Subject: Powered lifting suits for our overhaul halls

We overhaul presses and rail vehicles in our own halls, and build most of our own equipment. Our fitters hold heavy parts in place where no crane arm reaches. We want a full-body powered exoskeleton that carries its own weight and the load to the floor. We need five a year. Safety comes well before price, so treat it as a premium product.

The suit must hold 30 kg on each arm, as far out as 450 mm ahead of the wearer's back, and work up to 50 degrees out to the side. It must rise with the full load from a crouch with the knees bent 70 degrees. Unloaded, it must let the thigh lift 90 degrees and the knee bend 95, and follow a slow walk with the knee turning at 150 degrees a second.

It runs on a tether from our floor unit: oil at 20 MPa and 20 L/min through a DN8 pressure hose and a DN10 return, and 24 V at 5 A. The halls are level, dry and dusty.

It is always worn under a travelling hoist rated at 250 kg for suit, load and an 80 kg wearer together, so the suit may weigh 100 kg at most. The hook comes down to 1.65 m over the floor, and the lifting point must lie below that. It has to be an anchor for persons to EN 795. If oil or power fails, the load must not drop. The wearer must be able to stop the suit with either hand, and so must a colleague standing by.

The wearers are picked for one build: 435 mm from hip to knee, 415 mm from knee to ankle, boots 294 by 112 mm. Their backs differ by 35 mm in length and 15 mm in depth.

Our machine shop will make it. There is no money for moulds, and its powder printer takes parts up to 350 x 350 x 400 mm.

# The design

## What the joints must hold

The wearer stands on his own legs. The suit carries itself and 60 kg. I size it at the full 100 kg allowed wherever the weight matters.

- **Crouch, knees at 70°.** With the thigh leaning 50°, hip and knee lie 435 × sin 50° = 333 mm apart. Each leg carries 160 × 9.81 / 2 = 785 N. If the load line runs through one of these joints, the other sees 785 × 0.333 = 261 N m.
- **Arm straight ahead.** The tool is 0.68 m from the shoulder axis: 30 × 9.81 × 0.68 = 200 N m, plus about 27 for the arm itself.
- **Arm out to the side.** The lever reaches about 0.70 m: 206 + 27 = 233 N m.
- **Elbow.** 294 N × 0.49 m + 14 for the forearm = 158 N m.
- **Hoist catch at 2 g.** 250 × 9.81 × 2 = 4.9 kN.

## Which axes get power

Even a slow rise from the crouch, with both knees turning at 35°/s, takes 2 × 261 × 0.61 = 320 W. The 24 V line gives 120 W, so the drive is hydraulic and electricity only steers it.

Each leg has seven axes. Hip pitch, knee and ankle pitch are powered. Roll and yaw at hip and ankle follow the wearer, and springs centre the hip and level the foot. I considered powering hip roll as well. But at 180, 200 and 150°/s the three leg cylinders already draw 3.2 + 3.6 + 2.7 = 9.5 L/min, or 19 of our 20 L/min for both legs.

Each arm has powered shoulder pitch, shoulder swing and elbow. Arm twist and tool swivel are set with a key. That makes twelve powered axes.

The hip's roll and yaw joints both lie behind the wearer, 265 mm behind the hip pitch axis, so no joint stands between his legs. Pitch axis, knee and ankle line up with his own joints.

## Cylinder or rotary vane

| Place | Cylinder on a lever | Double vane on the axis | Choice |
|---|---|---|---|
| Legs, elbow | lies in a channel of a link 66 to 72 mm wide | 84 mm long before its carrying plates, and sticks out at each joint | cylinder |
| Shoulder | weakest near the end of travel, where the load's lever is longest | same torque at every angle | vane |

**Cylinder.** Bore 22, rod 10, lever about 45 mm. It pushes with π/4 × 22² × 20 = 7.6 kN, or 342 N m at best, and 359 on the elbow's 47 mm. In the crouch the hip has about 340 N m and the knee 336, against 261. At the ends of travel the lever shortens: the hip keeps 211 N m at 100° forward and 163 at 15° back, and the elbow at least 203 against its 158. One barrel, rod and gland serve all eight cylinders. Only the pistons' noses differ, and they set each stroke. The 10 mm pins see 7,600 / (2 × 78.5) = 48 MPa in shear.

**Vane actuator.** Chamber radius 26, hub radius 16.5, length 44: 20 × 44 × (26² − 16.5²) = 355 N m. Both vanes are one piece with the shaft. Drillings through the hub join opposite chambers, so the oil's side forces cancel. The arm also bends the shaft, by an estimated 290 N m. At the 21.8 mm floor of the O-ring groove that is 285 MPa, so the groove gets 1 mm corner radii. That leaves out the torque and the notches. Fatigue is still to be worked out there and at the 21 mm hexagon beside it, whose root has only a 0.5 mm radius; if it fails, the shaft must be thicker.

## Forks, feet and the hoist

Hip pitch, knee, ankle pitch and elbow, and the hip's roll and yaw, share one joint: two tapered roller bearings in a fork, with the shaft locked in the tongue between them. In the worst hip fork an estimated 470 N m over load centres 55 mm apart gives 8.5 kN. The 32004 X carries 27 kN static. Ankle and elbow use the smaller 30202.

The thigh link is an H section, with the hip cylinder in its front channel and the knee cylinder in its rear one. The foot turns on a crossed roller ring, which takes the ankle's tilting moment in one thin bearing. The sandal sits beside the ankle, and its toe turns up 12° so the foot can roll off.

A mast over the head would put the lifting eye above the hook. Instead it screws into a beam between the shoulder plates, with its top at 1,512 mm when the legs are straight. At a 12 kN test load the beam spans 210 mm and sees 12,000 × 210 / 4 / 2,253 mm³ = 280 MPa, against a yield of about 500 MPa for 7075-T6.

## When the oil stops

A friction brake would need room on each of the twelve axes. A holding valve fits under each servo valve instead, on the same four screws: supply pressure keeps its poppets open, and without pressure they seat. Reliefs at 21 MPa let shocks out. A stop button on each grip and two radio stop receivers act on a two-channel relay, which shuts the oil off and dumps the pressure.

## Making five a year

| Pieces | Material | Process | What it asks of the shape |
|---|---|---|---|
| Links, forks, housings, barrels | aluminium 7075-T6 | milled, anodised | most pocket corners 8.5 mm; mostly symmetric, so one piece serves both sides |
| Joint shafts, rods, vane shafts | 42CrMo4 | turned, ground; the vanes milled | joint shafts: seat and journals ground in one chucking |
| Pistons, glands | phosphor bronze | turned | land and thread cut together, to run true |
| Vane, stop and hub seals | PTFE | milled or turned | plain sections, pressed out by nitrile |
| Back plate, grip brackets | aluminium 5052-H32 | laser-cut; the brackets bent | flat outlines |
| Foot plates | 7075-T6 | laser-cut, toe rolled | one bend |
| Covers, grips, sandals | PA12 | powder printed | 3 mm walls on most covers; arch and back split to fit the printer |
| Toe bindings | rubber CR | laser-cut, shaped hot | one bend |
| Pads, straps | foam, fabric | cut | flat pieces |

Moulds would never pay back on these covers. Servo and holding valves, bearings, sensors, harness, hose ends and the anchor eye are bought.

## Hoses and wires past moving joints

Oil runs from actuator to actuator, through galleries in the barrels and vane housings, so no joint is crossed by more than two hoses. Hoses to the swing actuators, and the leg trunks, have loops in the back pack that pay out as the joint turns. The pressure line has a quick coupling and the return a screwed union, so they can't be crossed. One board per limb drives its valves and reads most of its sensors. A force sensor behind each grip steers that arm.

## Building and servicing it

Cylinders and vane actuators are built and leak-tested first. Then come the torso frame, arms and legs, hoses and looms, and last most covers and the harness. The covers of shoulder and upper arm go on earlier, since the next link then closes them in. Each joint shaft slides in and is locked before its bearings are pressed on, while both its ends are still free. A hatch in the back opens the pack. Servo valves have hand overrides for lowering a load after a reset.

## Check against the brief

| Target | Verdict |
|---|---|
| 30 kg an arm, 450 mm ahead of the back | met on torque: the tool reaches about 520 mm, with 355 N m against 227; proof load to be tested |
| 50° to the side | met on travel and torque: 60°, 355 N m against 233. The clamp that sets the arm's twist must hold (141 + 14) × sin 50° = 119 N m with the elbow bent square, and 134 N m with the upper arm level ahead and twisted out 60°; the grip of its M8 screw is to be worked out, then tested |
| Rise from 70° knees | met on torque: 336 N m against 261; to be tested with a wearer |
| Thigh 90°, knee 95° | met: 100° and 110° |
| Knee at 150°/s | to be tested; 2.7 L/min through a 6 L/min valve |
| Oil: 20 L/min, DN8 and DN10 | hose ends fit; flow to be tested |
| Dusty halls | rod wipers and bearing caps; to be tested |
| 24 V, 5 A | 4 A estimated; to be tested |
| 100 kg; 250 kg on the hoist | 80 kg estimated, 220 kg with wearer and load; to be weighed |
| Eye below 1.65 m, EN 795 | height met: 1,512 mm with straight legs; the eye is to EN 795 and rated 9.8 kN against 4.9; its beam is to be load-tested |
| Load stays up; stops | valves, grip buttons and radio receivers provided; the colleague's stop is missed, as his radio sender is still to be chosen and bought. Stops, and how far the arms sink as oil leaks past the vanes, to be tested with nobody inside |
| Boots and build | build met: links of 435 and 415 mm; back plate shifts 40 mm for 35, waist plate 20 mm for 15. Boots missed: the sandal is about 292 mm long inside, for 294, and 112 mm wide between the toe bindings, which leaves no play. It must be at least 2 mm longer, and have some play both ways |
| Five a year, no moulds, our printer | no moulds: met, by the processes above. Printer: met, with pieces up to 378 mm long and about 337 mm wide, for 400 and 350. Five a year: not shown; shop hours and cost are to be worked out |

Weak spots, the first two still open:
- Hip roll has only a spring. A loaded step puts an estimated 141 N m on it, and at 27 N m a degree the pelvis tilts 5°. The halls must say whether fitters will step with a load; if so, the spring must be stiffer.
- Both legs at top speed leave 1 L/min for the arms, so peaks need an accumulator in the floor unit. I count on one there, which the halls must confirm.
- The links fit one build only.
- The wearer keeps the balance, so the suit is never used off its hoist.

One I don't accept: with no pressure at all, a helper must take a cover off and back off a relief to lower the load, while the wearer stays locked under it, and the relief may let it go all at once. Before anyone wears the suit, the holding valves need a throttled way to lower the load by hand from outside, tested under full load. This need is missed, and the model lacks it. Still to be worked out are a bleed screw for each loaded port that fits the 15 mm valve plate, how the actuator's other side refills, in what order the joints are let down, and a way to each screw through the covers.

design.py (build123d, millimetres) builds the pieces and their assembly, and ends with product, the parts list, where each made piece names the folder of its shop programs. Its other words: bodies: what moves as one, the first standing still; joins: how the copies of a body hold; joints: a tree, each at 0 in the pose drawn; stops: copies that meet at the end of a range; loops: pins that close a linkage; springs: their two ends; cables: drawn only; order: each copy with the way it comes from, and how far; show: about six seconds of the product at work; bends: pressed aside as the other moves; yearly: how many are made in a year; spec: the ratings, loads, sizes and flows of such a product; drives: what moves each axis; tools: tool points with their payload; balances: it walks, flies, swims or balances; tolerances: datums, sizes and fits that matter, by piece. Part 1 of 5:

FILE: design.py
"""Tethered full-body hydraulic exoskeleton: 7 axes a leg, 5 an arm, 12 of them powered at 20 MPa, 30 kg on each arm.

It faces -y, and its left side is +x. Each link has its origin on its upper axis and hangs along -z, with +y to the rear.
Most metal pieces are symmetric and serve both sides; covers are drawn for the left side and mirrored.
"""

import functools
import math
from collections import defaultdict, namedtuple

from build123d import *


# ---------------------------------------------------------------- axes
HIP_Z = 940  # height of the hip roll and pitch axes
ROLL_X, PELVIS_Y = 85, 245  # roll axes; plane of the pelvis and of the yaw axes
LEG_X = 250  # plane of each leg
ROLL_ARM = LEG_X - ROLL_X
HIP_BEAM, THIGH, SHANK = 265, 435, 415  # from axis to axis
ANKLE_Z, ANKLE_DROP = 112, 58  # pitch axis over the floor; roll axis under it
PITCH_Y, PITCH_Z = 305, 1330  # shoulder pitch axis
SWING_X, SWING_RISE = 322, 47  # shoulder swing axis: off centre, and over the pitch axis
UPPER_ARM, GRIP_AT, TOOL_AT = 255, 420, 478  # swing axis to elbow; elbow to grip and to tool swivel

THIGH_LEAN = 5
SHANK_LEAN = math.degrees(math.acos((HIP_Z - ANKLE_Z - THIGH * math.cos(math.radians(THIGH_LEAN))) / SHANK))
TOE_OUT = 5
SWING = {1: 42, -1: 35}
TWIST = {1: 18, -1: 14}
ELBOW = {1: 92, -1: 96}

# Ranges from that upright stand
ROLL_IN, ROLL_OUT, YAW_RANGE = 15, 20, 20
HIP_RANGE, KNEE_RANGE, ANKLE_RANGE = (-15, 100), (0, 110), (-25, 30)
ANKLE_ROLL_RANGE, ANKLE_YAW_RANGE = 15, 15
PITCH_RANGE, SWING_RANGE, ELBOW_RANGE = (-20, 100), (0, 60), (10, 120)
TWIST_RANGE = 30  # to each side of the middle; also of the tool swivel
TWIST_MIDDLE = 30  # the arm twists outward only, so a grip stays 149 from the middle of the wearer's head

# ---------------------------------------------------------------- fork joints
TONGUE, GAP = 44, 46  # the inner link's width, and the fork's
Joint = namedtuple("Joint", "name size bore outer wide cone cup rib seat collar shim relief cheek boss screws")
# Tapered roller bearings. Hip roll, yaw, pitch and knee: C0 27 kN, against 8.5 kN from 470 N m across a fork. Ankle and elbow: C0 14.6 kN, against 4.5 kN
LARGE = Joint("Large", 32004, 20, 42, 15, 15, 12, 32, 25, 27, 35, 36, 13, 31, 26)
SMALL = Joint("Small", 30202, 15, 35, 11.75, 11, 10, 25, 18, 20, 25, 30, 10, 26, 21.5)
SEAT_PRESS, JOURNAL_PRESS, BUSH_PRESS = 0.02, 0.01, 0.04  # interference of a bearing in its seat (N7) and on its journal (k5), and of a bush
SHAFT_PLAY, SHAFT_FLAT, LOCK_AT, GRUB = 0.02, 0.7, 15, 6  # a shaft slides into its tongue; an M4 set screw, so far off centre and so long, bears on its flat
DOWEL_PRESS, DOWEL_PLAY = 0.02, 0.05  # the seat of a pressed m6 dowel is reamed under size, and the holes that slide onto it over size
CAP, CAP_SCREWS = 8, (90, 210, 330)
ENCODER_THREAD, ENCODER_WEB = 16, 4  # M16 x 1
MAGNET_D, MAGNET_HIGH, AIR_GAP = 6, 3, 1
HOLDER_D, HOLDER_HIGH, HOLDER_SEAT = 12, 6, 4.5  # an aluminium cup keeps each magnet 3 mm from the steel of its shaft
CORNER = 8.5  # inside corners of pockets
PAD_D, PAD_AT, PAD_SEAT, PAD_PRELOAD = 14, 12, 10, 0.3  # urethane centring springs of hip roll and yaw
PAD_ROOM, PAD_FOOT = 18, 2  # each is held by its foot only, and has room to bulge above that
# The hip spring stands in the roll arm's tail: 740 N/mm, or 27 N m a degree, so the pelvis tilts 5 degrees under the 141 N m of a loaded step
HIP_SPRING_D, HIP_SPRING_LONG, HIP_SPRING_AT = 36, 56, 46
CRADLE, CRADLE_FLOOR, ROLL_TAIL, TAIL_LOW = (19, 74), -16, 81, -30
# The yaw spring stands on the hip beam's inner lug: 450 N/mm, or 16 N m a degree, so a hip yaws in by less than a degree in a loaded stand
YAW_SPRING_D, YAW_SPRING_LONG, YAW_SPRING_AT, YAW_SPRING_Z, YAW_LUG = 28, 56, 46, -1, 16

# ---------------------------------------------------------------- cylinder, one size for hip, knee, ankle and elbow
BAR = 200  # working pressure
BORE, ROD, STROKE, CLOSED = 22, 10, 80, 192
ROD_GROUND, BORE_HONED = ROD - 0.06, BORE + 0.05  # before coating: chromed, the rod is 9.98 in a gland of 10.05; anodised, the bore is 22.02 round a piston of 21.94
EYE_BEARING = 19
PIN_PLAY, PIN_FLOAT, LEVER_PIN, LINK_PIN = 0.02, 0.2, 30, 50  # each pin slides in against a shoulder, and a keeper screw crosses the bore behind it
KEEPER = 16  # that M4 screw's length
PIN, EYE_R, EYE_WIDE, SLOT, LUG_R = 10, 14, 12, 12.4, 12
BARREL_FOOT, BORE_FLOOR, BOSS_TOP, BARREL_TOP = 17, 26, 134, 146
BARREL_HALF, BARREL_BACK, VALVE_FACE, VALVE_AT = 18, 15, 37, 76
GALLERY, FEED_Y, WORK_Y, FEED_PITCH = 5, -25, -17.5, 16
PORT_THREAD, PLUG_THREAD = 9, 7  # depth of the M8 x 1 ports, and of the M6 ones for plugs and sensors
PISTON, EYE_LONG = 16, 28
ROD_STUD, ROD_THREAD, ROD_POINT, RUN_OUT = 9, 10, 12.5, 1.5  # M9 x 1 without a neck, 118 MPa at the rated pull; its dog point is tightened on the floor of the hole
ROD_FLATS, PISTON_FLATS, PISTON_FLATS_HIGH = 8, 12, 4.5  # for spanners
GLAND_THREAD, GLAND_NOSE, GLAND_LAND, GLAND_GRIP, GLAND_HEAD = 24, 4, 10, 10, 6  # M24 x 1: the seals pass inside its crests
ROD_LONG = CLOSED - EYE_LONG - BORE_FLOOR - PISTON  # between its shoulders
PORT_R, VALVE_SCREWS, VALVE_PIN = 6.1, (13.1, 11.9), (-13.1, 4.5)  # valve face to ISO 10372, size 01; the locating pin lies on the side of P
SANDWICH = 15  # the holding valve between that face and the servo valve
# (y, z) of the rod's pin on one link and of the barrel's on the other; the piston's two noses shorten the stroke to the range of the wearer's joint
Lever = namedtuple("Lever", "name pin base noses")
HIP_LEVER = Lever("Hip", (-30, 33.5), (-28, -230), (2.6, 1.7))
KNEE_LEVER = Lever("Knee", (26, -37), (32, -202), (4, 1.9))
ANKLE_LEVER = Lever("Ankle", (45, 0), (30, -185), (19.2, 19.3))
ELBOW_LEVER = Lever("Elbow", (20.5, -42.5), (28, -232), (1.7, 0.9))

# ---------------------------------------------------------------- double-vane actuator, one size for shoulder pitch and swing
VANE_R, HUB_R, VANE_LONG, VANE_THICK = 26, 16.5, 44, 8
VANE_FILLET, TIP_PLAY, HUB_PLAY = 1.5, 0.06, 0.04  # the vanes are one with the shaft; their roots see 85 MPa
CROSS_D, CROSS_AT, CROSS_ANGLE = 2.5, 18, 20  # drillings through the hub join opposite chambers, so the oil's side forces cancel
RELIEF_R, RISER_AT, FLANGE_GAP = 3.25, 15.5, 0.01  # port pockets at the chambers' ends; the swing's ports; a cover's spigot is lapped to touch just before its flange seats
HOUSING_R, SPIGOT_D, SPIGOT, FLANGE = 44, 60, 5, 15
SPIGOT_BAND = 0.012  # plus or minus, on a spigot's length and on the depth of its seat
HOUSING_LONG = VANE_LONG + 2 * SPIGOT
ACTUATOR = HOUSING_LONG + 2 * FLANGE
# Six evenly spaced M6 screws of class 12.9 draw each cover down with 84 kN, against 20 kN of oil and 23 kN of prising. Two stop short of the galleries
TIE_R, TIE_ANGLES, SHORT_TIE_ANGLES, TIE_THREAD = 36, (0, 180, 240, 300), (60, 120), 11.5
DOWEL, DOWEL_LONG, DOWEL_SEAT, DOWEL_ANGLES = 6, 30, 7, (210, 330)  # two dowels take the torque from housing to plate
JOURNAL, HEX, HEX_LONG, NECK, TAIL = 25, 21, 15, 8, 3.5
HEX_FILLET, HEX_LEAD = 0.5, 0.6  # at the root of the shaft's hexagon, and the chamfer in each hub that clears it
SHAFT_GROOVE, SHAFT_GROOVE_DEEP, GROOVE_FILLET = 2.8, 1.6, 1  # the O-rings' grooves have round corners, since the arm bends the shaft
YOKE_HUB_R, YOKE_FILLET = 26, 8  # the shoulder yoke's hub, and the inside of its angle
FEED_HIGH, WORK_HIGH, SENSOR_AT = 30, 35, 23.5
MOUNT = 16  # thickness of the plates that carry an actuator, and of those that it drives
PITCH_FROM = 113  # the pitch actuator's inner face
SWING_FROM = 35  # the swing actuator's rear face, behind the pitch axis
HUB_AT = ACTUATOR + NECK
BOSS_D, BOSS_HIGH = 48, NECK - 1  # each hub reaches in between the tie bolts' heads

# ---------------------------------------------------------------- swivels of upper arm and tool, which are set with a key
SWIVEL_D, FRICTION, END_WASHER_D, END_WASHER, STOP_PIN, STOP_R = 30, 2, 42, 6, 6, 25
FOOT_TOP, FOOT_LOW = -64, -86  # the arm bracket's foot, under the swing axis
PINCH_AT, PINCH_SEAT, SLIT = (24, (FOOT_TOP + FOOT_LOW) / 2), 23, 6.4  # the foot is a slit clamp: y, z of its M8 screw, and x of the head's seat

# ---------------------------------------------------------------- torso
SPINE_FRONT, SPINE_BACK, SPINE_TOP = 179, 209, 1400
PELVIS_TOP, MANIFOLD_HIGH = 80, 50
SPINE_SCREWS = [(x, HIP_Z + z) for x in (-50, 50) for z in (48, 68)]
EAR_X, EAR_BACK, EAR_SCREWS = PITCH_FROM - MOUNT / 2, 352, (1290, 1335, 1380)
BEAM_Y, BEAM_HIGH, BEAM_SCREWS = 231, 18, (221, 241)
HOIST_THREAD, HOIST_STUD, HOIST_BOSS = 16, 24, 26
MANIFOLD_FRONT, MANIFOLD_BACK, MANIFOLD_HALF, P_LINE, T_LINE, LINE_Z = 262, 330, 55, 298, 316, 28
CLIP_SCREW, CLIP_ARM = (20, 14), 12  # the tether cable's clip on the manifold
ARCH_X, ARCH_SCREWS = 148, ((1292, 1339, 1386, 1433), (1082, 1118))
SHELL_SCREWS, TAIL_SCREWS = (1295, 1385), (-30, 30)
PLATE_SCREWS = [(x, z) for x in (-88, 88) for z in (1180, 1350)] + [(0, 1358)]
HARNESS_SCREWS = [(x, 1376) for x in (-52, -28, 28, 52)]
PLATE_STEPS = (0, -20, -40)  # the back plate is drawn in its highest place, and is let down to suit the wearer
BELT_Z, BELT_WIDE = 947, 50
BELT_SCREWS = [(x, BELT_Z) for x in (-100, -70, 70, 100)]
# The waist plate stands off the pelvis on two lapping angles. Their holes set the pad 121, 111 or 101 behind the hip pitch axis, to suit the wearer
WAIST_HALF, WAIST_LOW, WAIST_HIGH, WAIST_TOP, WAIST_PLATE, WAIST_PAD = 123, 906, 964, 1004, 8, 10
WAIST_REACH, WAIST_STEPS, WAIST_LAP = 90, (0, 10, 20), 955
ANGLE, ANGLE_HALF, ANGLE_LEG, ANGLE_FLANGE = 10, 32, 75, 45
FLANGE_SCREWS, LAP_SCREWS = ([(x, at) for x in (-22, 22) for at in rows] for rows in ((25, 37), (45, 65)))
PELVIS_FRONT = PELVIS_Y - GAP / 2 - LARGE.cheek
WAIST_BACK = PELVIS_FRONT - WAIST_REACH
WEBBING_SLOT = (80, 88, 1046, 1098)
BOARD, BOARD_HOLES, POST = (56, 96), (48, 88), 5
SOCKET_PITCH = 13  # three sockets at each end of the board: the bus in the middle, an axis on either side
COMPUTER, RELAY = (150, 100, 36), (70, 46, 24)
COMPUTER_AT, RELAY_AT, IMU_AT, ARM_BOARD_AT = (0, 1205), (0, 1112), (0, 1330), (50, 1330)

# ---------------------------------------------------------------- foot and hand
SOLE, FOOT_PLATE, SANDAL_X = 6, 8, -111
SANDAL_HALF, SANDAL_WALL, HEEL, TOE, BED = 62, 4, 82, -220, 22  # it takes a shoe of 294 x 112, with the wearer's ankle on the ankle axis
# The toe turns up about a line that runs under the ball of the foot and across the roll pin, so the floor still bears under that pin when the heel lifts
ROCKER_Y, ROCKER_SKEW, ROCKER_R, TOE_SPRING = -63, 12, 80, 12
YOKE_HALF, YOKE_GAP, YOKE_EYE, CROSS_HALF, CROSS_UNDER, ROLL_PIN = 42, 52.2, 14, 15, 12, 14
# The roll bushes sit in the yoke's eyes, 67 apart: 21 MPa at the ankle's 340 N m, against the 60 that they bear rocking
BUSH_D, BUSH_LONG, BUSH_FLANGE_D, BUSH_FLANGE = 16, 17, 22, 1
# Ankle yaw: crossed roller ring RU66, good for a tilting moment of 730 N m against the ankle's 340
RING_BORE, RING_SPLIT, RING_D, RING_HIGH, RING_INNER_PCD, RING_OUTER_PCD, RING_SINK = 35, 60, 95, 15, 45, 83, 4.4
RING_RELIEF = RING_SPLIT + 2  # the foot plate's hole under the inner ring
YAW_PIN, YAW_STOP_R = 8, 54
# Four coil springs beside the cross level the foot; the roll moves them 7.3 each way
SPRING_D, SPRING_WIRE, SPRING_COILS, SPRING_FREE, SPRING_FITTED, SPRING_FLOOR = 11, 1.8, 12, 48, 40, 36
ANKLE_SPRINGS = [(i * 28, k * 17.5) for i in (-1, 1) for k in (-1, 1)]
WING_HALF, WING_LOW, WING_TOP = 39, -39, -30
# Between the inner springs a buffer takes the push of the forefoot, from 1 degree on: 650 N/mm, or 9 N m a degree
BUFFER_D, BUFFER_LONG, BUFFER_AT = 20, 34, 28
FOREARM_END, WRIST_BOLTS = 392, (-352, -378)
ARM_IMU_AT = (0, -290)  # in the forearm's channel; it tells the controller how the arm's twist is set
SENSOR_Y, SENSOR_D, SENSOR_THICK, SENSOR_HOLES = -38, 45, 16, 14
BRACKET, GRIP_X, GRIP_TOP, GRIP_LOW = 4, -118, -108, 26
BUTTON_AT, BUTTON_FACE, STOP_BUTTON_Y, STOP_FACE = (-4, -90), 22, -92, 47
NOSE_TOP, NOSE_LOW, COLLAR = -28, 37, 30

# ---------------------------------------------------------------- covers
WALL, SEAM, RAISED = 3, 0.3, 2.5
OVERRIDE, VALVE_CAP = 20, 32  # finger holes over the servo valves, and holes in which their caps stand
GROOVE, GROOVE_DEEP = 2, 1  # seams between a cover's panels
# Thigh shell: z, front, rear, front crease x, side crease y, rear crease y
THIGH_ROWS = [(-52, -70, 52, 34, -22, 30), (-96, -75, 60, 34, -20, 36), (-170, -84, 106, 34, -16, 52), (-240, -93, 146, 24, -30, 66),
              (-300, -99, 140, 6, -62, 66), (-345, -97, 110, 30, -78, 56), (-412, -68, 70, 36, -50, 40)]
THIGH_IN, THIGH_OUT = -58, 62
THIGH_SCREWS = ((0, -190), (0, -262), (0, -378))
# The raised band that sweeps down the thigh's flank and across the knee, and the raised shield on the shin: outlines in y, z
THIGH_BAND = [(-30, -112, 12), (-34, -215, 200), (-76, -312, 60), (-120, -345), (-120, -380), (-70, -368, 100), (42, -300, 50), (40, -112, 12)]
THIGH_SCOOP = (-18, 30, -180, -80)  # an oval hollow in the band's upper end
SHIN_SHIELD = [(-130, 0), (-50, 0), (-44, -50, 100), (-14, -150, 150), (-14, -272, 12), (-130, -290)]
# Shank shell, likewise
SHANK_ROWS = [(-6, -60, 70, 36, -40, 40), (-90, -90, 84, 26, -36, 50), (-165, -106, 104, 18, -30, 62), (-235, -86, 114, 22, -30, 70),
              (-300, -58, 114, 30, -30, 72), (-362, -42, 104, 34, -26, 70)]
SHANK_IN, SHANK_OUT = -54, 60
CALF_FLAP = (SHANK_IN + 5, -10, -292, -60)  # the wall beside the ankle valve belongs to the lid, so the shell slides on past that valve
SHANK_SCREWS = ((0, -66), (0, -215), (0, -330))
KNEE_DISC, KNEE_FACE, KNEE_PEG = 40, 72, (4, -84)
PAD = 6
STRAP_WIDE, STRAP_HOLE, STRAP_PITCH, STRAP_BAR, STRAP_CLAMP = 50, 12, 26, 8, 3
STRAP_ANCHORS = {"rear": (4, -312), "front": (-72, -352)}  # y, z on the thigh
STRAP_SCREWS = {end: [(y, z + k * STRAP_PITCH / 2) for k in (-1, 1)] for end, (y, z) in STRAP_ANCHORS.items()}
BAR_SCREWS = ((-16, -352), (16, -352))  # the strap bar's, in the thigh link
# Hip hood: y, inner side, outer side, top, shoulder height, half width of the crown
HOOD_ROWS = [(-55, -60, 51, 45, 27, 37), (0, -64, 59, 55, 36, 40), (70, -65, 63, 61, 38, 38), (240, -65, 65, 62, 38, 36), (313, -64, 55, 58, 36, 34)]
HOOD_LOW, HOOD_SCREWS, HOOD_SEAM, JUNCTION_Y = -42, (75, 212), 142, 176
# Arch: z, inner edge, outer edge, front, rear
ARCH_ROWS = [(1012, 122, 158, 142, 275), (1045, 110, 174, 128, 275), (1100, 110, 182, 146, 275), (1160, 111, 184, 159, 275), (1270, 112, 187, 160, 275), (1360, 107, 186, 158, 275),
             (1398, 92, 184, 158, 275), (1420, 44, 181, 159, 275), (1470, 42, 168, 160, 236), (1496, 76, 155, 161, 220), (1529, 104, 132, 164, 200)]
ARCH_BACK, ARCH_SPLIT, RADIO_AT = 252, 1152, (188, 226, 1192)
# Back shell: z, half width, rear, front
BACK_ROWS = [(1000, 112, 346, 225), (1050, 140, 386, 225), (1145, 168, 418, 225), (1290, 183, 434, 225), (1380, 180, 426, 225), (1445, 166, 408, 240), (1490, 148, 384, 278), (1526, 126, 364, 306)]
PANEL_HALF, PANEL_LOW, PANEL_TOP = 92, 1146, 1437
SLEEVE_R, SLEEVE_FROM, SLEEVE_TO, SLEEVE_SEAMS = 65, 170, 203, (1412, 1426)
SLEEVE_SCREWS = ((262, 1272), (338, 1272))
# Forearm cover: z, half width, top, underside
FOREARM_ROWS = [(-72, 42, -38, 44), (-110, 44, -42, 91), (-158, 46, -44, 111), (-215, 48, -46, 94), (-270, 49, -48, 58), (-330, 50, -49, 50), (-390, 50, -49, 50)]
FOREARM_SCREWS, UPPER_ARM_SCREWS = ((0, -85), (0, -322)), ((0, 76), (0, 152))
FOREARM_RIDGE, FOREARM_SEAM = (-14, 14, -374, -124), 14  # a raised strip along the top, and a seam along each flank
ARM_SLIT, ARM_SLIT_LINE = 6, [(-4, 170), (-4, 128), (3, 114), (3, 90)]  # the cranked gap down the front of the upper arm's cover
TEARDROP_SCREWS = [(30, 0), (0, 30), (-30, 0), (0, -30)]


# ================================================================ sketching and drilling

Round = namedtuple("Round", "u v r")  # a boss in an outline: the edge wraps this circle
Bore = namedtuple("Bore", "at way d depth kind pitch")  # one hole, for the machine shop
PITCHES = {3: 0.5, 4: 0.7, 5: 0.8, 6: 1, 8: 1.25, 10: 1.5, 12: 1.75, 16: 2}
CLEARANCE = {3: 3.4, 4: 4.5, 5: 5.5, 6: 6.6, 8: 9}
WAYS = {"+X": (1, 0, 0), "-X": (-1, 0, 0), "+Y": (0, 1, 0), "-Y": (0, -1, 0), "+Z": (0, 0, 1), "-Z": (0, 0, -1)}
ADD, CUT, KEEP = Mode.ADD, Mode.SUBTRACT, Mode.INTERSECT
DRILLED = {}  # piece -> (its shape before any hole, its holes)


def sin(degrees):
    return math.sin(math.radians(degrees))


def cos(degrees):
    return math.cos(math.radians(degrees))


def polar(r, degrees):
    return r * cos(degrees), r * sin(degrees)


def spot(axis, t, u, v):
    """The point at t along an axis; u, v are y, z across X, then x, z across Y, and x, y across Z."""
    return Vector({"X": (t, u, v), "Y": (u, t, v), "Z": (u, v, t)}[axis])


def trace(nodes):
    """The corners of an outline, each as (start, middle of its arc or None, end). A node is (u, v), (u, v, radius) or a Round."""
    if sum(a[0] * b[1] - b[0] * a[1] for a, b in zip(nodes, nodes[1:] + nodes[:1])) < 0:
        nodes = nodes[::-1]
    wrap = [n.r if isinstance(n, Round) else 0 for n in nodes]
    ways = []
    for k, a in enumerate(nodes):
        b = nodes[(k + 1) % len(nodes)]
        step = complex(b[0] - a[0], b[1] - a[1])
        lean = (wrap[k] - wrap[(k + 1) % len(nodes)]) / abs(step)
        ways.append(step / abs(step) * complex(math.sqrt(1 - lean * lean), lean))
    corners = []
    for k, node in enumerate(nodes):
        at, come, go = complex(*node[:2]), ways[k - 1], ways[k]
        turn = math.atan2((go / come).imag, (go / come).real)
        if wrap[k]:
            centre, r, turn = at, wrap[k], turn % math.tau
        else:
            r = math.copysign(node[2] if len(node) > 2 else 0, turn)
            centre = at - come * r * math.tan(turn / 2) + 1j * come * r
        half = come * complex(math.cos(turn / 2), math.sin(turn / 2))
        corners.append((centre - 1j * come * r, centre - 1j * half * r if abs(r * turn) > 1e-6 else None, centre - 1j * go * r))
    return corners


def outline(axis, t, nodes):
    """A closed wire of lines and arcs across an axis."""
    corners, edges = trace(list(nodes)), []
    lift = lambda p: spot(axis, t, p.real, p.imag)
    for (start, middle, end), (following, _, _) in zip(corners, corners[1:] + corners[:1]):
        if middle is not None:
            edges.append(Edge.make_three_point_arc(lift(start), lift(middle), lift(end)))
        if abs(following - end) > 1e-6:
            edges.append(Edge.make_line(lift(end), lift(following)))
    return Wire(edges)


def oblong(u0, u1, v0, v1, r=0):
    return [(u0, v0, r), (u1, v0, r), (u1, v1, r), (u0, v1, r)]


def both(half):
    """An outline from its half at +u."""
    return list(half) + [Round(-n.u, n.v, n.r) if isinstance(n, Round) else (-n[0], *n[1:]) for n in half[::-1]]


def prism(axis, a, b, nodes, mode=ADD):
    """Sketches an outline across an axis, and extrudes it from a to b."""
    extrude(Face(outline(axis, a, nodes)), amount=abs(b - a), dir=spot(axis, math.copysign(1, b - a), 0, 0), mode=mode)


def block(axis, a, b, nodes):
    return Solid.extrude(Face(outline(axis, a, nodes)), spot(axis, b - a, 0, 0))


def rod(axis, a, b, d, u=0, v=0):
    return Solid.make_cylinder(d / 2, abs(b - a), Plane(spot(axis, min(a, b), u, v), z_dir=spot(axis, 1, 0, 0)))


def disc(axis, a, b, d, u=0, v=0, mode=ADD):
    add(rod(axis, a, b, d, u, v), mode=mode)


def turned(points, mode=ADD):
    """Revolves a half section of (radius, z) about Z."""
    revolve(Face(outline("Y", 0, points)), Axis.Z, mode=mode)


def hexagon(across, turn=0):
    return [polar(across / 2 / cos(30), turn + 60 * k) for k in range(6)]


def arc_slot(axis, a, b, r, wide, middle, half, u=0, v=0):
    """Cuts the track of a stop pin that swings by half to each side of middle."""
    at = lambda radius, angle, du=0, dv=0: spot(axis, a, u + radius * cos(angle) + du, v + radius * sin(angle) + dv)
    lo, hi, w = middle - half, middle + half, wide / 2
    arcs = [(at(r + w, lo), at(r + w, middle), at(r + w, hi)), (at(r + w, hi), at(r, hi, *polar(w, hi + 90)), at(r - w, hi)),
            (at(r - w, hi), at(r - w, middle), at(r - w, lo)), (at(r - w, lo), at(r, lo, *polar(w, lo - 90)), at(r + w, lo))]
    extrude(Face(Wire([Edge.make_three_point_arc(*p) for p in arcs])), amount=abs(b - a), dir=spot(axis, math.copysign(1, b - a), 0, 0), mode=CUT)


def holes(piece, way, face, spots, d, depth, kind="through", pitch=0, lead=0):
    """Holes at spots on the face at that coordinate, running the given way ("-Z") to a depth; lead is the chamfer at the mouth.
    kind: through, blind (ends in the drill's point), flat, ream, bore, tap (blind; depth is the thread's), tap flat (with a flat floor), tap through,
    sink (90 degrees), or lead (60 degrees, for a seal)."""
    r = d / 2
    pitch = pitch or (PITCHES[d] if kind.startswith("tap") else 0)
    wall = [(r + lead, 0), (r, lead)] if lead else [(r, 0)]
    if kind in ("tap", "tap flat"):
        core = r - pitch / 2
        wall += [(r, depth), (core, depth), (core, depth + 2 * pitch), (0, depth + 2 * pitch + (kind == "tap") * core / math.tan(math.radians(70)))]
    elif kind == "lead":
        wall += [(r - depth * math.tan(math.radians(30)), depth), (0, depth)]
    elif kind == "blind":
        wall += [(r, depth), (0, depth + r / math.tan(math.radians(70)))]
    else:
        wall += [(0, r)] if kind == "sink" else [(r, depth), (0, depth)]
    tool = Solid.revolve(Face(outline("Y", 0, [(0, 0)] + wall)), 360, Axis.Z)
    mouths = [spot(way[1], face, u, v) for u, v in spots]
    _, bores = DRILLED.setdefault(piece, (piece.part, []))
    bores += [Bore(tuple(at), way, d, depth, kind, pitch) for at in mouths]
    bores += [Bore(tuple(at), way, d + 2 * lead, lead, "sink", 0) for at in mouths if lead]
    add([tool.moved(Location(Plane(at, z_dir=WAYS[way]))) for at in mouths], mode=CUT)


def finished(piece):
    """The built piece; its holes are kept under it for the machine shop."""
    DRILLED[piece.part] = DRILLED.pop(piece, (piece.part, []))
    return piece.part


# ================================================================ rolled sheet and webbing

Fold = namedtuple("Fold", "x y heading angle radius")  # in the flat: a point where the bend starts, and the way across it; a positive angle folds toward +z


def fold_frame(fold):
    return Pos(fold.x, fold.y) * Rot(0, 0, fold.heading)


def allowance(fold, thick):
    return math.radians(abs(fold.angle)) * (fold.radius + thick / 2)


def fold_move(fold, thick, share=1):
    """Where a bend takes what lies so far through it."""
    start, centre = fold_frame(fold), Pos(0, 0, thick + fold.radius if fold.angle > 0 else -fold.radius)
    return start * centre * Rot(0, -share * fold.angle, 0) * centre.inverse() * Pos(-share * allowance(fold, thick), 0) * start.inverse()


def folded(nodes, thick, folds):
    """Sketches a flat on z = 0, and rolls it through one bend after the other."""
    flat, place = block("Z", 0, thick, nodes), Location()
    for fold in folds:
        cuts = [Plane(fold_frame(fold) * Plane.YZ.offset(k / 8 * allowance(fold, thick)).location) for k in range(9)]
        spans = [cut.to_local_coords(flat.split(cut)).faces().sort_by(Axis.Z)[0].bounding_box() for cut in cuts]
        add(place * flat.split(cuts[0], Keep.BOTTOM))
        loft([place * fold_move(fold, thick, k / 8) * cut.location * Face(outline("Z", 0, oblong(span.min.X, span.max.X, 0, thick))) for k, (cut, span) in enumerate(zip(cuts, spans))])
        flat, place = flat.split(cuts[-1]), place * fold_move(fold, thick)
    add(place * flat)


# ================================================================ lofted skins

def blend(rows, t):
    """The sizes at t, on curves through the rows that never overshoot them."""
    k = next((i for i in range(len(rows) - 2) if (t - rows[i + 1][0]) * (rows[-1][0] - rows[0][0]) <= 0), len(rows) - 2)
    rates = [[(q - p) / (b[0] - a[0]) for p, q in zip(a[1:], b[1:])] for a, b in zip(rows, rows[1:])]
    slopes = [rates[0], *([2 * p * q / (p + q) if p * q > 0 else 0 for p, q in zip(a, b)] for a, b in zip(rates, rates[1:])), rates[-1]]
    h = rows[k + 1][0] - rows[k][0]
    s = (t - rows[k][0]) / h
    return [(1 + 2 * s) * (1 - s) ** 2 * a + s * (1 - s) ** 2 * h * p + s * s * (3 - 2 * s) * b + s * s * (s - 1) * h * q
            for a, b, p, q in zip(rows[k][1:], rows[k + 1][1:], slopes[k], slopes[k + 1])]


def inset(nodes, wall, ahead=None, step=1):
    """An outline moved in by wall; ahead is the same outline a step further on, whose slope thickens the wall."""
    points, later = [complex(*n[:2]) for n in nodes], [complex(*n[:2]) for n in ahead or nodes]
    hand = math.copysign(1, sum((a.conjugate() * b).imag for a, b in zip(points, points[1:] + points[:1])))
    lines = []
    for k, a in enumerate(points):
        j = (k + 1) % len(points)
        way = (points[j] - a) / abs(points[j] - a)
        slope = max(abs(((later[i] - points[i]) / way).imag) for i in (k, j)) / step
        lines.append((a + 1j * hand * way * wall * min(math.hypot(1, slope), 2.5), way))
    moved = []
    for k, node in enumerate(nodes):
        (a, come), (b, go) = lines[k - 1], lines[k]
        at = a + come * ((b - a) / go).imag / (come / go).imag
        moved.append((at.real, at.imag, max(node[2] - wall * math.copysign(1, hand * (go / come).imag), 1)))
    return moved


def poles(axis, t, nodes):
    """A section as Bezier curves: a cubic for each rounded corner, and a line to the next."""
    corners, curves = trace(list(nodes)), []
    for (start, middle, end), (following, _, _) in zip(corners, corners[1:] + corners[:1]):
        rise, chord = middle - (start + end) / 2, end - start
        side = chord * 2 / 3 * (0.5 - 2 * abs(rise / chord) ** 2)
        curves += [[start, start + side + rise * 4 / 3, end - side + rise * 4 / 3, end], [end, following]]
    return [[spot(axis, t, p.real, p.imag) for p in curve] for curve in curves]


def skin(axis, rows, section, wall=0, start=0, end=0):
    """A smooth solid lofted through rows (place along the axis, sizes for section()); with wall, the room inside it.
    start, end: the edge radius of a closed end; 0 leaves that end open, and the room runs past it."""
    way = math.copysign(1, rows[-1][0] - rows[0][0])
    places = [rows[0][0] + way * (start or -bool(wall)), *(row[0] for row in rows[1:-1]), rows[-1][0] - way * (end or -bool(wall))]
    cut = lambda t, more=0, past=0: poles(axis, t + past, inset(inset(section(*blend(rows, t)), wall, section(*blend(rows, t + 1))), more))
    edge = lambda t, r, out: [[cut(t, r * (1 - cos(angle)), out * r * sin(angle)) for angle in (0, 25, 50, 75)][::out == way or -1]] if r > 0 else []
    spans = edge(places[0], start - wall, -way) + [[cut(a + (b - a) * k / 3) for k in range(4)] for a, b in zip(places, places[1:])] + edge(places[-1], end - wall, way)
    through = lambda p, q, r, s: [p, (q * 18 - p * 5 - r * 9 + s * 2) / 6, (r * 18 - s * 5 - q * 9 + p * 2) / 6, s]
    faces = [Face.make_bezier_surface([through(*points) for points in zip(*curves)]) for span in spans for curves in zip(*span)]
    lids = [Face(Wire([Edge.make_bezier(*curve) for curve in curves])) for curves in (spans[0][0], spans[-1][-1])]
    return Solid(Shell(faces + lids)).fix()


def cushion(axis, a, b, nodes, start=0, end=0):
    """An extruded outline with the edges of its ends rounded."""
    solid = block(axis, a, b, nodes)
    for t, r in ((a, start), (b, end)):
        if r:
            solid = solid.fillet(r, [e for e in solid.edges() if all(abs(e.position_at(s).dot(spot(axis, 1, 0, 0)) - t) < 1e-3 for s in (0, 0.5, 1))])
    return solid


def raised(axis, rows, section, field, high=RAISED):
    """What of a skin, grown outward, lies in a field."""
    return skin(axis, rows, section, -high) & field


def seams(axis, rows, section, slabs, start=0, end=0):
    """Grooves a skin where these slabs cross it."""
    floor = skin(axis, rows, section, GROOVE_DEEP, start, end)
    for slab in slabs:
        add(slab.cut(floor), mode=CUT)


def posts(axis, seat, far, spots):
    """A cover's screw posts, from their seat on the link outward."""
    return [rod(axis, seat, far, 13, u, v) for u, v in spots]


def screw_wells(axis, seat, far, spots):
    """Holes for M4 button screws, sunk to leave WALL over the seat."""
    way = math.copysign(1, far - seat)
    add([rod(axis, seat - way, far, CLEARANCE[4], u, v) for u, v in spots], mode=CUT)
    add([rod(axis, seat + way * WALL, far, 8.5, u, v) for u, v in spots], mode=CUT)


def handed(shape, side):
    return shape if side > 0 else mirror(shape, Plane.YZ)


# ================================================================ covers: sintered nylon, filled and painted

def leg_section(inner, outer):
    return lambda front, rear, crease, side, flank: [(inner, front, 6), (crease, front, 14), (outer, side, 14), (outer, flank, 20), (30, rear, 10), (inner, rear, 6)]


@functools.cache
def thigh_hull():
    """The thigh's shell and lid as one."""
    section, seat = leg_section(THIGH_IN, THIGH_OUT), GAP / 2 + LARGE.cheek
    rib = block("X", THIGH_IN + 7, THIGH_IN + 14, oblong(-120, -70, -240, -60))  # stiffens the strip beside the valve window
    room = skin("Z", THIGH_ROWS, section, WALL).cut(rib, *posts("X", seat, 70, THIGH_SCREWS))
    under = block("X", -80, 80, [(156, -246, 0), (50, -356, 0), (50, -420, 0), (170, -420, 0)])
    with BuildPart() as hull:
        add(skin("Z", THIGH_ROWS, section))
        add(raised("Z", THIGH_ROWS, section, block("X", THIGH_IN + 9, 80, THIGH_BAND).cut(block("X", 0, 80, oblong(*THIGH_SCOOP, 23)))))
        add(room.cut(under.moved(Location((0, -2.2, 2.2)))), mode=CUT)
        add(under, mode=CUT)  # the hump over the knee cylinder falls away to clear the calf
        prism("X", -80, 80, [(-120, -74), (-30, -74, 30), (22, -58, 12), (70, -96), (120, -96), (120, -40), (-120, -40)], CUT)
        prism("X", -80, 80, [(-120, -404), (-34, -404, 4), (-16, -390, 20), (26, -390, 10), (52, -352), (120, -352), (120, -430), (-120, -430)], CUT)
        prism("Y", -120, -40, [(-24, -60), (34, -60), (34, -112, 3), (48, -112, 3), (48, -176, 6), (30, -186, 4), (30, -208, 3), (-38, -208, 3), (-38, -112, 3), (-24, -112, 3)], CUT)  # valve window
        prism("Y", 30, 160, oblong(-17, 17, -196, -60, 6), CUT)  # the knee cylinder's hoses
        screw_wells("X", seat, 80, THIGH_SCREWS)
    return hull.part


@functools.cache
def shank_hull():
    """The shank's shell and lid as one."""
    section, seat = leg_section(SHANK_IN, SHANK_OUT), GAP / 2 + SMALL.cheek
    room = skin("Z", SHANK_ROWS, section, WALL).cut(*posts("X", seat, 70, SHANK_SCREWS[1:]))
    with BuildPart() as hull:
        add(skin("Z", SHANK_ROWS, section))
        add(raised("Z", SHANK_ROWS, section, block("X", SHANK_IN + 9, 80, SHIN_SHIELD)))
        add(room, mode=CUT)
        prism("X", -80, 80, [(-120, -14), (-44, -14, 4), (-30, -38, 30), (20, -46, 20), (74, -130, 30), (105, -197), (105, -212), (140, -212), (140, 10), (-120, 10)], CUT)  # clears the folded thigh
        prism("X", -80, 80, [(-120, -340), (-30, -340, 20), (0, -358, 30), (140, -352), (140, -380), (-120, -380)], CUT)
        prism("Y", 30, 160, oblong(-20, 20, -282, -60, 6), CUT)  # the ankle cylinder's hoses, and its valve's hand override
        disc("X", seat, 80, 13.5, *SHANK_SCREWS[0], CUT)  # the knee cap's post
        disc("X", seat, 80, 5.5, *KNEE_PEG, CUT)
        screw_wells("X", seat, 80, SHANK_SCREWS[1:])
    return hull.part


def make_knee_cap(side):
    """Covers the knee's encoder; its post passes through the shank's shell, and a peg keeps it from turning."""
    seat = GAP / 2 + SMALL.cheek
    with BuildPart() as cap:
        add(cushion("X", SHANK_OUT, KNEE_FACE, [Round(0, 0, KNEE_DISC), Round(4, -70, 22)], end=9))
        add(cushion("X", SHANK_OUT - 1, KNEE_FACE - WALL, [Round(0, 0, KNEE_DISC - WALL), Round(1, -20, 26)], end=6), mode=CUT)
        add(posts("X", seat, SHANK_OUT + 1, SHANK_SCREWS[:1]))
        disc("X", SHANK_OUT - 4, SHANK_OUT + 1, 5, *KNEE_PEG)
        screw_wells("X", seat, 80, SHANK_SCREWS[:1])
    return handed(cap.part, side)


def part_of(hull, axis, a, b, side=1):
    """What lies of a hull between two planes."""
    with BuildPart() as piece:
        add(hull)
        prism(axis, a, b, oblong(-2000, 2000, -2000, 2000), KEEP)
    return handed(piece.part, side)


def lid_of(hull, inner, joint, spots, side):
    """The flat side of a leg's hull, which faces the wearer."""
    seat = -GAP / 2 - joint.cheek
    with BuildPart() as lid:
        add(part_of(hull, "X", -100, inner + 7 - SEAM))
        add(posts("X", seat, inner + 1, spots))
        screw_wells("X", seat, -80, spots)
    return handed(lid.part, side)


def make_thigh_shell(side):
    with BuildPart() as shell:
        add(part_of(thigh_hull(), "X", THIGH_IN + 7, 100))
        prism("Y", 30, 160, oblong(-60, 26, -380, -258, 5), CUT)  # the knee cylinder's valve and rod
    return handed(shell.part, side)


def make_thigh_lid(side):
    """Its spacers stand on the strap bar, and reach through the pad."""
    with BuildPart() as lid:
        add(lid_of(thigh_hull(), THIGH_IN, LARGE, THIGH_SCREWS, 1))
        for end, at in STRAP_ANCHORS.items():
            prism("X", THIGH_IN - PAD, -GAP / 2 - LARGE.cheek - STRAP_BAR, clamp_outline(*at))
            add([rod("X", THIGH_IN - PAD, 0, CLEARANCE[4], *screw) for screw in STRAP_SCREWS[end]], mode=CUT)
    return handed(lid.part, side)


def clamp_outline(y=0, z=0):
    return oblong(y - 7, y + 7, z - STRAP_WIDE / 2, z + STRAP_WIDE / 2, 4)


def make_shank_shell(side):
    with BuildPart() as shell:
        add(part_of(shank_hull(), "X", SHANK_IN + 7, 100))
        prism("Y", 30, 160, inset(oblong(*CALF_FLAP, 1), -SEAM), CUT)
    return handed(shell.part, side)


def make_shank_lid(side):
    with BuildPart() as lid:
        add(lid_of(shank_hull(), SHANK_IN, SMALL, SHANK_SCREWS, 1))
        add(shank_hull() & block("Y", 30, 160, oblong(*CALF_FLAP, 1)))
    return handed(lid.part, side)


def make_hip_hood(side):
    section = lambda inner, outer, top, shoulder, crown: [(inner, -70, 10), (outer, -70, 10), (outer, shoulder, 14), (crown, top, 14), (-crown - 4, top, 14), (inner, shoulder + 2, 14)]
    spots = [(0, y) for y in HOOD_SCREWS]
    with BuildPart() as hood:
        add(skin("Y", HOOD_ROWS, section, start=9, end=9))
        across, behind = block("Y", HOOD_SEAM, HOOD_SEAM + GROOVE, oblong(-80, 80, -60, 80)), block("X", -GROOVE / 2, GROOVE / 2, oblong(JUNCTION_Y, 330, -60, 80))
        seams("Y", HOOD_ROWS, section, [across, behind], 9, 9)
        add(block("X", -24, 24, [(43, 57), (54, 64, 6), (146, 65, 6), (160, 60), (160, 57)]) & block("Y", 40, 170, both([(28, 56), (20, 66)])))  # raised strip over the hoses
        add(skin("Y", HOOD_ROWS, section, WALL, 9, 9).cut(*posts("Z", GAP / 2 + LARGE.cheek, 70, spots[1:]), *posts("Z", 14, 70, spots[:1])), mode=CUT)
        prism("X", -80, 80, [(-70, -12), (-30, -34, 30), (200, HOOD_LOW), (330, HOOD_LOW), (330, -90), (-70, -90)], CUT)
        prism("Z", -80, 80, oblong(-25, 25, -70, 42, 6), CUT)  # notch for thigh, rod and hoses
        prism("X", 40, 80, [Round(0, 0, 26), Round(0, -60, 26)], CUT)  # arch round the encoder
        prism("X", -80, -53, oblong(HIP_BEAM - 62, HIP_BEAM + 60, -60, 41, 8), CUT)  # the roll arm's way in
        prism("Z", 40, 80, oblong(-20, 20, JUNCTION_Y - 10, JUNCTION_Y + 23, 6), CUT)  # hose fittings
        screw_wells("Z", 14, 80, spots[:1])
        screw_wells("Z", GAP / 2 + LARGE.cheek, 80, spots[1:])
    return handed(hood.part, side)


def make_roll_arm_cover():
    """A channel over the roll arm; it is open below."""
    spots = [ROLL_COVER_SCREW]
    with BuildPart() as cover:
        prism("X", 34, 96, oblong(-33, 33, -60, 36, 12))
        add(block("X", 30, 100, oblong(-30, 30, -60, 33, 9)).cut(*posts("Z", TONGUE / 2, 40, spots)), mode=CUT)
        prism("Y", -40, 40, [(34, -38), (96, -38), (96, 40), (53, 40), (34, -4)], KEEP)
        screw_wells("Z", TONGUE / 2, 40, spots)
    return cover.part


def sleeve_outline():
    return [(PITCH_Y - SLEEVE_R, 1228, 14), (PITCH_Y + 72, 1228, 14), (PITCH_Y + 72, 1442, 30), (PITCH_Y - 8, 1442, 14), (PITCH_Y - 14, PITCH_Z + SLEEVE_R + 2, 8), (PITCH_Y - SLEEVE_R, PITCH_Z + SLEEVE_R - 4, 36)]


@functools.cache
def arch_hull():
    """The left half of the arch round the wearer's back."""
    section = lambda inner, outer, front, rear: [(inner, front, 9), (outer - min(24, (outer - inner) / 3), front, 12), (outer, front + min(34, (rear - front) / 2), 14), (outer, rear, 9), (inner, rear, 9)]
    spots = [(ARCH_X, z) for pair in ARCH_SCREWS for z in pair]
    with BuildPart() as arch:
        add(skin("Z", ARCH_ROWS, section, start=5, end=5))
        prism("X", -10, 70, oblong(163, 205, 1419, 1443, 6))  # bridge under the hoist notch
        prism("X", 170, RADIO_AT[0], oblong(200, 248, RADIO_AT[2] - 22, RADIO_AT[2] + 22, 6))  # seat of the radio unit
        add(skin("Z", ARCH_ROWS, section, WALL, 5, 5).cut(*posts("Y", SPINE_FRONT, 110, spots)), mode=CUT)
        prism("X", -11, 66, oblong(166, 202, 1422, 1440, 3), CUT)
        prism("Z", 1000, 1540, oblong(SEAM / 2, 200, 100, ARCH_BACK), KEEP)
        prism("Z", 1000, 1419, oblong(-1, 120, SPINE_FRONT - 3.5, 260), CUT)  # back plate and spine
        prism("Z", 1000, 1402, oblong(-1, 144, SPINE_FRONT + 0.01, 260), CUT)
        prism("Z", 1000, 1026, oblong(-1, 154, SPINE_FRONT - 3.5, 260), CUT)
        prism("X", SLEEVE_FROM - 8, 200, inset(sleeve_outline(), -SEAM), CUT)
        screw_wells("Y", SPINE_FRONT, 100, spots)
    return arch.part


# The arch and the back shell are larger than the printer, so each is made in parts
def make_arch_horn(side):
    return part_of(arch_hull(), "Z", ARCH_SPLIT, 1600, side)


def make_arch_foot(side):
    return part_of(arch_hull(), "Z", 900, ARCH_SPLIT - SEAM, side)


def panel_screws():
    return [(x, z) for x in (-76, 76) for z in (PANEL_LOW + 36, PANEL_TOP - 36)]


def back_section(half, rear, front):
    return both([(half, front, 6), (half, rear - min(48, (rear - front) / 2), 36), (PANEL_HALF + 4, rear, 30)])


@functools.cache
def back_hull():
    upper = [(x, z) for x in (-EAR_X, EAR_X) for z in SHELL_SCREWS]
    lower = [(x, HIP_Z + PELVIS_TOP + 40) for x in TAIL_SCREWS]
    saddle = lambda w: block("Y", 200, 460, both([(40, 1478 - w, 120), (128, 1528 - w, 0), (128, 1560, 0)]))
    with BuildPart() as back:
        add(skin("Z", BACK_ROWS, back_section, start=5, end=5))
        add(skin("Z", BACK_ROWS, back_section, WALL, 5, 5).cut(saddle(WALL + 0.4), *posts("Y", EAR_BACK, 450, upper), *posts("Y", MANIFOLD_BACK, 450, lower)), mode=CUT)
        add(saddle(0), mode=CUT)
        prism("Z", 990, 1540, oblong(-200, 200, 200, ARCH_BACK + 1), CUT)
        for k in (-1, 1):  # round the sleeves; the arms' looms leave in front of them
            prism("X", k * (SLEEVE_FROM - 8), k * 200, inset([(200, 1228, 1), *sleeve_outline()[1:3], (200, 1442, 1)], -SEAM), CUT)
            disc("Z", 1430, 1540, OVERRIDE, k * (PITCH_FROM + ACTUATOR / 2 - 8), PITCH_Y + 8, CUT)  # over the pitch valve's hand override
        prism("Y", 380, 460, oblong(-62, 62, PANEL_LOW + 20, PANEL_TOP - 20, 10), CUT)  # service hatch
        prism("Z", 1440, 1540, oblong(-36, 36, 240, 312, 12), CUT)  # hoist strap and shoulder hoses
        prism("Y", 240, 288, oblong(-200, 200, 990, 1066), CUT)  # pelvis block and leg hoses
        prism("Z", 990, 1030, oblong(-46, 46, 240, 338, 8), CUT)  # tether
        screw_wells("Y", EAR_BACK, 460, upper)
        screw_wells("Y", MANIFOLD_BACK, 460, lower)
    return back.part


def make_back_shell(side):
    with BuildPart() as shell:
        add(back_hull())
        prism("Z", PANEL_LOW + 2, 1600, oblong(SEAM / 2, 200, 200, 460), KEEP)
        add([rod("Y", blend(BACK_ROWS, z)[1] - 11, blend(BACK_ROWS, z)[1] - 2, 8, x, z) for x, z in panel_screws() if x > 0])  # bosses
        add([rod("Y", 380, 460, 2.3, x, z) for x, z in panel_screws()], mode=CUT)
    return handed(shell.part, side)


def make_back_tail():
    return part_of(back_hull(), "Z", 900, PANEL_LOW + 2 - SEAM)


def make_back_panel():
    """The raised lid on the service hatch."""
    crown = lambda w: block("X", -100, 100, [(380, PANEL_LOW - 10), (436 - w, PANEL_LOW - 10), (449 - w, 1290, 1200), (428 - w, PANEL_TOP + 10), (380, PANEL_TOP + 10)])
    lid = block("Y", 390, 460, oblong(-PANEL_HALF, PANEL_HALF, PANEL_LOW, PANEL_TOP, 10)) & crown(0)
    room = block("Y", 380, 460, oblong(WALL - PANEL_HALF, PANEL_HALF - WALL, PANEL_LOW + WALL, PANEL_TOP - WALL, 7)) & crown(WALL)
    with BuildPart() as panel:
        add(lid)
        fillet([e for e in panel.edges() if min(v.Y for v in e.vertices()) > 400 and abs(e.center().X) + abs(e.center().Z - 1291) * 0.62 > 85], 5)
        add(room.cut(*posts("Y", 380, 460, panel_screws())), mode=CUT)
        add(skin("Z", BACK_ROWS, back_section, start=5, end=5).moved(Location((0, 0.05, 0))), mode=CUT)
        for x, z in panel_screws():
            seat = blend(BACK_ROWS, z)[1] + 4
            disc("Y", 380, 460, 3.2, x, z, CUT)
            disc("Y", seat, 460, 6.5, x, z, CUT)
    return panel.part

def make_shoulder_sleeve(side):
    """Closes the torso's flank round the pitch actuator."""
    floor = cushion("X", SLEEVE_FROM - 2, SLEEVE_TO - GROOVE_DEEP, inset(sleeve_outline(), GROOVE_DEEP), end=5)
    with BuildPart() as sleeve:
        add(cushion("X", SLEEVE_FROM, SLEEVE_TO, sleeve_outline(), end=6))
        add(cushion("X", SLEEVE_FROM - 1, SLEEVE_TO - WALL, inset(sleeve_outline(), WALL), end=3), mode=CUT)
        for z in SLEEVE_SEAMS:
            add(block("X", SLEEVE_FROM - 1, SLEEVE_TO + 1, oblong(200, 400, z - GROOVE / 2, z + GROOVE / 2)).cut(floor), mode=CUT)
        prism("X", SLEEVE_FROM - 1, SLEEVE_FROM + 5, oblong(PITCH_Y - 26, PITCH_Y + 26, PITCH_Z + HOUSING_R, 1409), CUT)  # clears the pitch valve
        add(posts("X", PITCH_FROM, SLEEVE_TO - 1, SLEEVE_SCREWS))
        screw_wells("X", PITCH_FROM, SLEEVE_TO + 1, SLEEVE_SCREWS)
        disc("X", SLEEVE_FROM, SLEEVE_TO + 1, 2 * HOUSING_R + 2, PITCH_Y, PITCH_Z, CUT)
    return handed(sleeve.part, side)


SHOULDER_OUTLINE = [(-96, -112, 18), (-60, -112, 18), (-46, -55, 5), (55, -55, 54), (55, 8, 10), (67, 24, 14), (67, 60, 14), (40, 68, 12), (32, 93, 14),
                    (-30, 93, 14), (-38, 52, 6), (-66, 52, 6), (-69, 86, 11), (-96, 86, 11)]
SHOULDER_SPLIT, SHOULDER_TIES = -7, ((-74, -94), (-82, 60))
SHOULDER_SCREWS = ((-66, -16), (-66, 16))
SHOULDER_PANEL = [(-84, -9, 5), (2, -9, 12), (32, -28, 5), (12, -43, 12), (-84, -43, 5)]  # raised on the rear face
SHOULDER_RIB = (-54, 44, -3, 5)  # over that panel


@functools.cache
def shoulder_hull():
    """Round the swing actuator, with its origin on the swing axis: two humps, and a collar about the pitch axis."""
    front, rear, collar = -48, 68, SLEEVE_TO + 1.5 - SWING_X
    flank = [(front - 1, -130, 4), (rear + 1, -130, 4), (rear + 1, 46, 14), (24, 100, 14), (-32, 100, 14), (front - 1, 62, 20)]
    body = lambda w: cushion("Y", front + w, rear - w, inset(SHOULDER_OUTLINE, w), 9 - w, 9 - w) & block("X", -120, 80, inset(flank, w))
    ring = lambda w, past: cushion("X", collar - past, collar + 32 - w, oblong(w - SLEEVE_R + 1, SLEEVE_R - 1 - w, w - SWING_RISE - SLEEVE_R + 1, SLEEVE_R - 1 - w - SWING_RISE, SLEEVE_R - 1 - w), end=7 - w)
    with BuildPart() as hull:
        add(body(0))
        add(ring(0, 0))
        add(cushion("Y", rear - 1, rear + RAISED, SHOULDER_PANEL, end=2))
        add(cushion("Y", rear - 1, rear + RAISED, oblong(*SHOULDER_RIB, 3), end=2))
        add(body(WALL).cut(*posts("Y", SWING_FROM + MOUNT, 80, SHOULDER_SCREWS), *[rod("Y", -60, 80, 10, *at) for at in SHOULDER_TIES]), mode=CUT)
        add(ring(WALL, 1), mode=CUT)
        disc("Y", front - 1, front + 8, 2 * HOUSING_R + 1, mode=CUT)
        prism("Z", 20, 70, oblong(-73, -44, -26, 12, 3), CUT)  # feed from the torso
        disc("Z", 80, 100, VALVE_CAP, 0, SWING_FROM - ACTUATOR / 2, CUT)  # round the swing valve's cap
        prism("X", 45, 80, oblong(-25, 11, FEED_HIGH - 9, FEED_HIGH + 9, 8), CUT)  # feed to the elbow
        screw_wells("Y", SWING_FROM + MOUNT, 80, SHOULDER_SCREWS)
        for at in SHOULDER_TIES:  # tapping screws join the halves
            disc("Y", SHOULDER_SPLIT, SHOULDER_SPLIT + 12, 2.3, *at, CUT)
            disc("Y", SHOULDER_SPLIT, -60, 3.2, *at, CUT)
            disc("Y", SHOULDER_SPLIT - WALL, -60, 6.5, *at, CUT)
    return hull.part


def make_shoulder_front(side):
    return part_of(shoulder_hull(), "Y", -100, SHOULDER_SPLIT, side)


def make_shoulder_rear(side):
    return part_of(shoulder_hull(), "Y", SHOULDER_SPLIT, 100, side)


def make_teardrop():
    """Covers the arm bracket."""
    seat = SWING_FROM - HUB_AT - MOUNT
    face = seat - END_WASHER - 4
    shape = lambda w: [Round(0, 0, 52 - w), (w - 54, w - 72, 6 - w), (54 - w, w - 72, 6 - w)]
    with BuildPart() as cover:
        add(cushion("Y", face, -50, shape(0), start=5))
        prism("Y", -60, 44, oblong(-37, 37, FOOT_LOW, FOOT_TOP + 4, 3))  # skirts beside the foot
        add(cushion("Y", face + WALL, -49, shape(WALL), start=2).cut(*posts("Y", seat, face, TEARDROP_SCREWS)), mode=CUT)
        prism("Y", seat - 1, 45, oblong(-33, 33, FOOT_LOW - 1, FOOT_TOP + 5), CUT)
        disc("Y", face + WALL, seat + 1, END_WASHER_D + 1, mode=CUT)
        add(rod("Y", face - 1, face + 1, 45).cut(rod("Y", face - 2, face + 2, 41)), mode=CUT)
        screw_wells("Y", seat, face - 1, TEARDROP_SCREWS)
        disc("X", 30, 40, 8, *PINCH_AT, CUT)  # for the key that sets the arm's twist
    return cover.part


def make_upper_arm_cover():
    """One sleeve for either arm, with its origin on the elbow axis."""
    rows = [(163, 41, -44, 44), (120, 42, -43, 44), (58, 38, -36, 40)]
    section = lambda half, front, rear: oblong(-half, half, front, rear, 18)
    with BuildPart() as cover:
        add(skin("Z", rows, section))
        add(skin("Z", rows, section, WALL).cut(*posts("X", 30, 50, UPPER_ARM_SCREWS)), mode=CUT)
        prism("Y", -60, 0, both([(14, 100, 13), (26, 50, 0)]), CUT)  # scallop that the forearm folds into
        prism("Y", -60, 0, [(x - ARM_SLIT / 2, z) for x, z in ARM_SLIT_LINE] + [(x + ARM_SLIT / 2, z) for x, z in ARM_SLIT_LINE[::-1]], CUT)
        screw_wells("X", 30, 50, UPPER_ARM_SCREWS)
    return cover.part


@functools.cache
def forearm_hull():
    section = lambda half, top, under: both([(half, top, 27), (half, 26, 14), (half - 7 - (under - 44) / 5, under, 10)])
    seat = GAP / 2 + SMALL.cheek
    with BuildPart() as hull:
        add(skin("Z", FOREARM_ROWS, section, end=8))
        add(raised("Z", FOREARM_ROWS, section, block("Y", -60, 0, oblong(*FOREARM_RIDGE, 10)), RAISED - 1))
        seams("Z", FOREARM_ROWS, section, [block("Y", FOREARM_SEAM, FOREARM_SEAM + GROOVE, oblong(-60, 60, -400, -60))], end=8)
        add(skin("Z", FOREARM_ROWS, section, WALL, end=8).cut(*posts("X", seat, 60, FOREARM_SCREWS), *posts("X", -seat, -60, FOREARM_SCREWS)), mode=CUT)
        prism("Z", -400, -380, oblong(-seat - 1, seat + 1, -26, 34, 2), CUT)
        prism("Y", 20, 120, oblong(-20, 20, -122, -60, 6), CUT)  # hoses
        disc("Y", 60, 120, VALVE_CAP + 8, 0, ELBOW_LEVER.base[1] + VALVE_AT, CUT)  # round the elbow valve's cap, which rocks with its barrel
        screw_wells("X", seat, 60, FOREARM_SCREWS)
        screw_wells("X", -seat, -60, FOREARM_SCREWS)
    return hull.part


def make_forearm_cover(side):
    return part_of(forearm_hull(), "X", SEAM / 2, 100, side)


TRAY_SCREWS, TRAY_LOW = ((37, -46), (43, 68)), 42


def make_ankle_tray(side):
    """The fender round the ankle, with its origin on the floor under the ankle. It stands on two brackets."""
    plate = SOLE + FOOT_PLATE
    plan = [(-34, -76, 8), (78, -80, 10), (80, 100, 10), (-34, 92, 8)]
    with BuildPart() as tray:
        prism("Z", TRAY_LOW, 100, plan)
        prism("Y", -90, 110, [(-50, 78), (10, 88, 60), (60, 78, 6), (70, 94, 2), (90, 94), (90, 110), (-50, 110)], CUT)
        prism("X", -50, 90, [(-90, 96), (20, 96, 100), (110, 72), (110, 110), (-90, 110)], CUT)
        prism("Y", 80, 110, [(-40, 62), (8, 75, 6), (46, 63, 12), (73, 76), (73, 110), (-40, 110)], CUT)  # the rear wall rises to a peak
        prism("Z", 0, 110, inset(plan, 6), CUT)
        prism("Z", 0, 110, oblong(-40, -26, -66, 82), CUT)  # open toward the foot
        for u, v in TRAY_SCREWS:
            prism("Y", v - 6, v + 6, [(u - 7, plate), (u + 8, plate), (76, TRAY_LOW + 2), (76, TRAY_LOW + 14), (u + 8, plate + 12), (u - 7, plate + 12)])
        screw_wells("Z", plate, 60, TRAY_SCREWS)
    return handed(tray.part, side)


def sandal_outline(toe=TOE):
    half = SANDAL_HALF
    return [(SANDAL_X + u, v, r) for u, v, r in ((-46, HEEL, 52), (-half, 26, 80), (-half, -152, 90), (-42, toe, 48), (44, toe + 4, 50), (half, -150, 90), (half, 26, 80), (46, HEEL, 52))]


SANDAL_SCREWS = ((SANDAL_X, -196), (SANDAL_X - 20, 64), (SANDAL_X + 20, 64))
SOLE_SENSORS, SOLE_LEAD = (-148, 22), (32, 38)  # y of each; y, z of the hole for their lead
BINDING_HALF = SANDAL_HALF - SANDAL_WALL  # wings and ankle strap are screwed inside the rim
BINDING_PIVOT, BINDING_LEAN, BINDING_HIGH = (-5, 44), 30, 98  # the ankle strap leans forward over the instep
# The toe binding is two rubber wings, which open to let the shoe in, and lap over it on hook-and-loop tape.
# In a wing's flat, x runs up and over the foot, and y down the instep toward the toe. hand: 1 on the left foot's inner side
Wing = namedtuple("Wing", "hand lift holes")
BINDING_SHEET, BINDING_AT, BINDING_SLOPE, BINDING_R = 2, (-50, 72), 20, 38
TAPE, TAPE_AT = (30, 56, 1), 74
BINDING_SCREWS, SLEEVE_NUT = ((-26, 31), (-17, 55), (-8, 79)), 5.5
BINDING_SLOTS, BINDING_SLOT, BINDING_HOLE = [(46, y) for y in range(20, 63, 7)], (16, 3), 3
INNER_WING = Wing(1, 0, [(x + 4 * (row % 2), 72 + 6 * row) for row in range(5) for x in range(30, 55, 8)])
OUTER_WING = Wing(-1, BINDING_SHEET + 2 * TAPE[2], [])


def over_rocker(z):
    """The room over a level of the left sandal, which turns up with the toe."""
    r = ROCKER_R + SOLE + FOOT_PLATE - z
    corner, (reach, rise) = r * math.tan(math.radians(TOE_SPRING / 2)), polar(200, TOE_SPRING)
    return fold_frame(rocker(1)) * block("Y", -300, 100, [(-250, z), (corner, z, r), (corner + reach, z + rise), (corner + reach, 150), (-250, 150)])
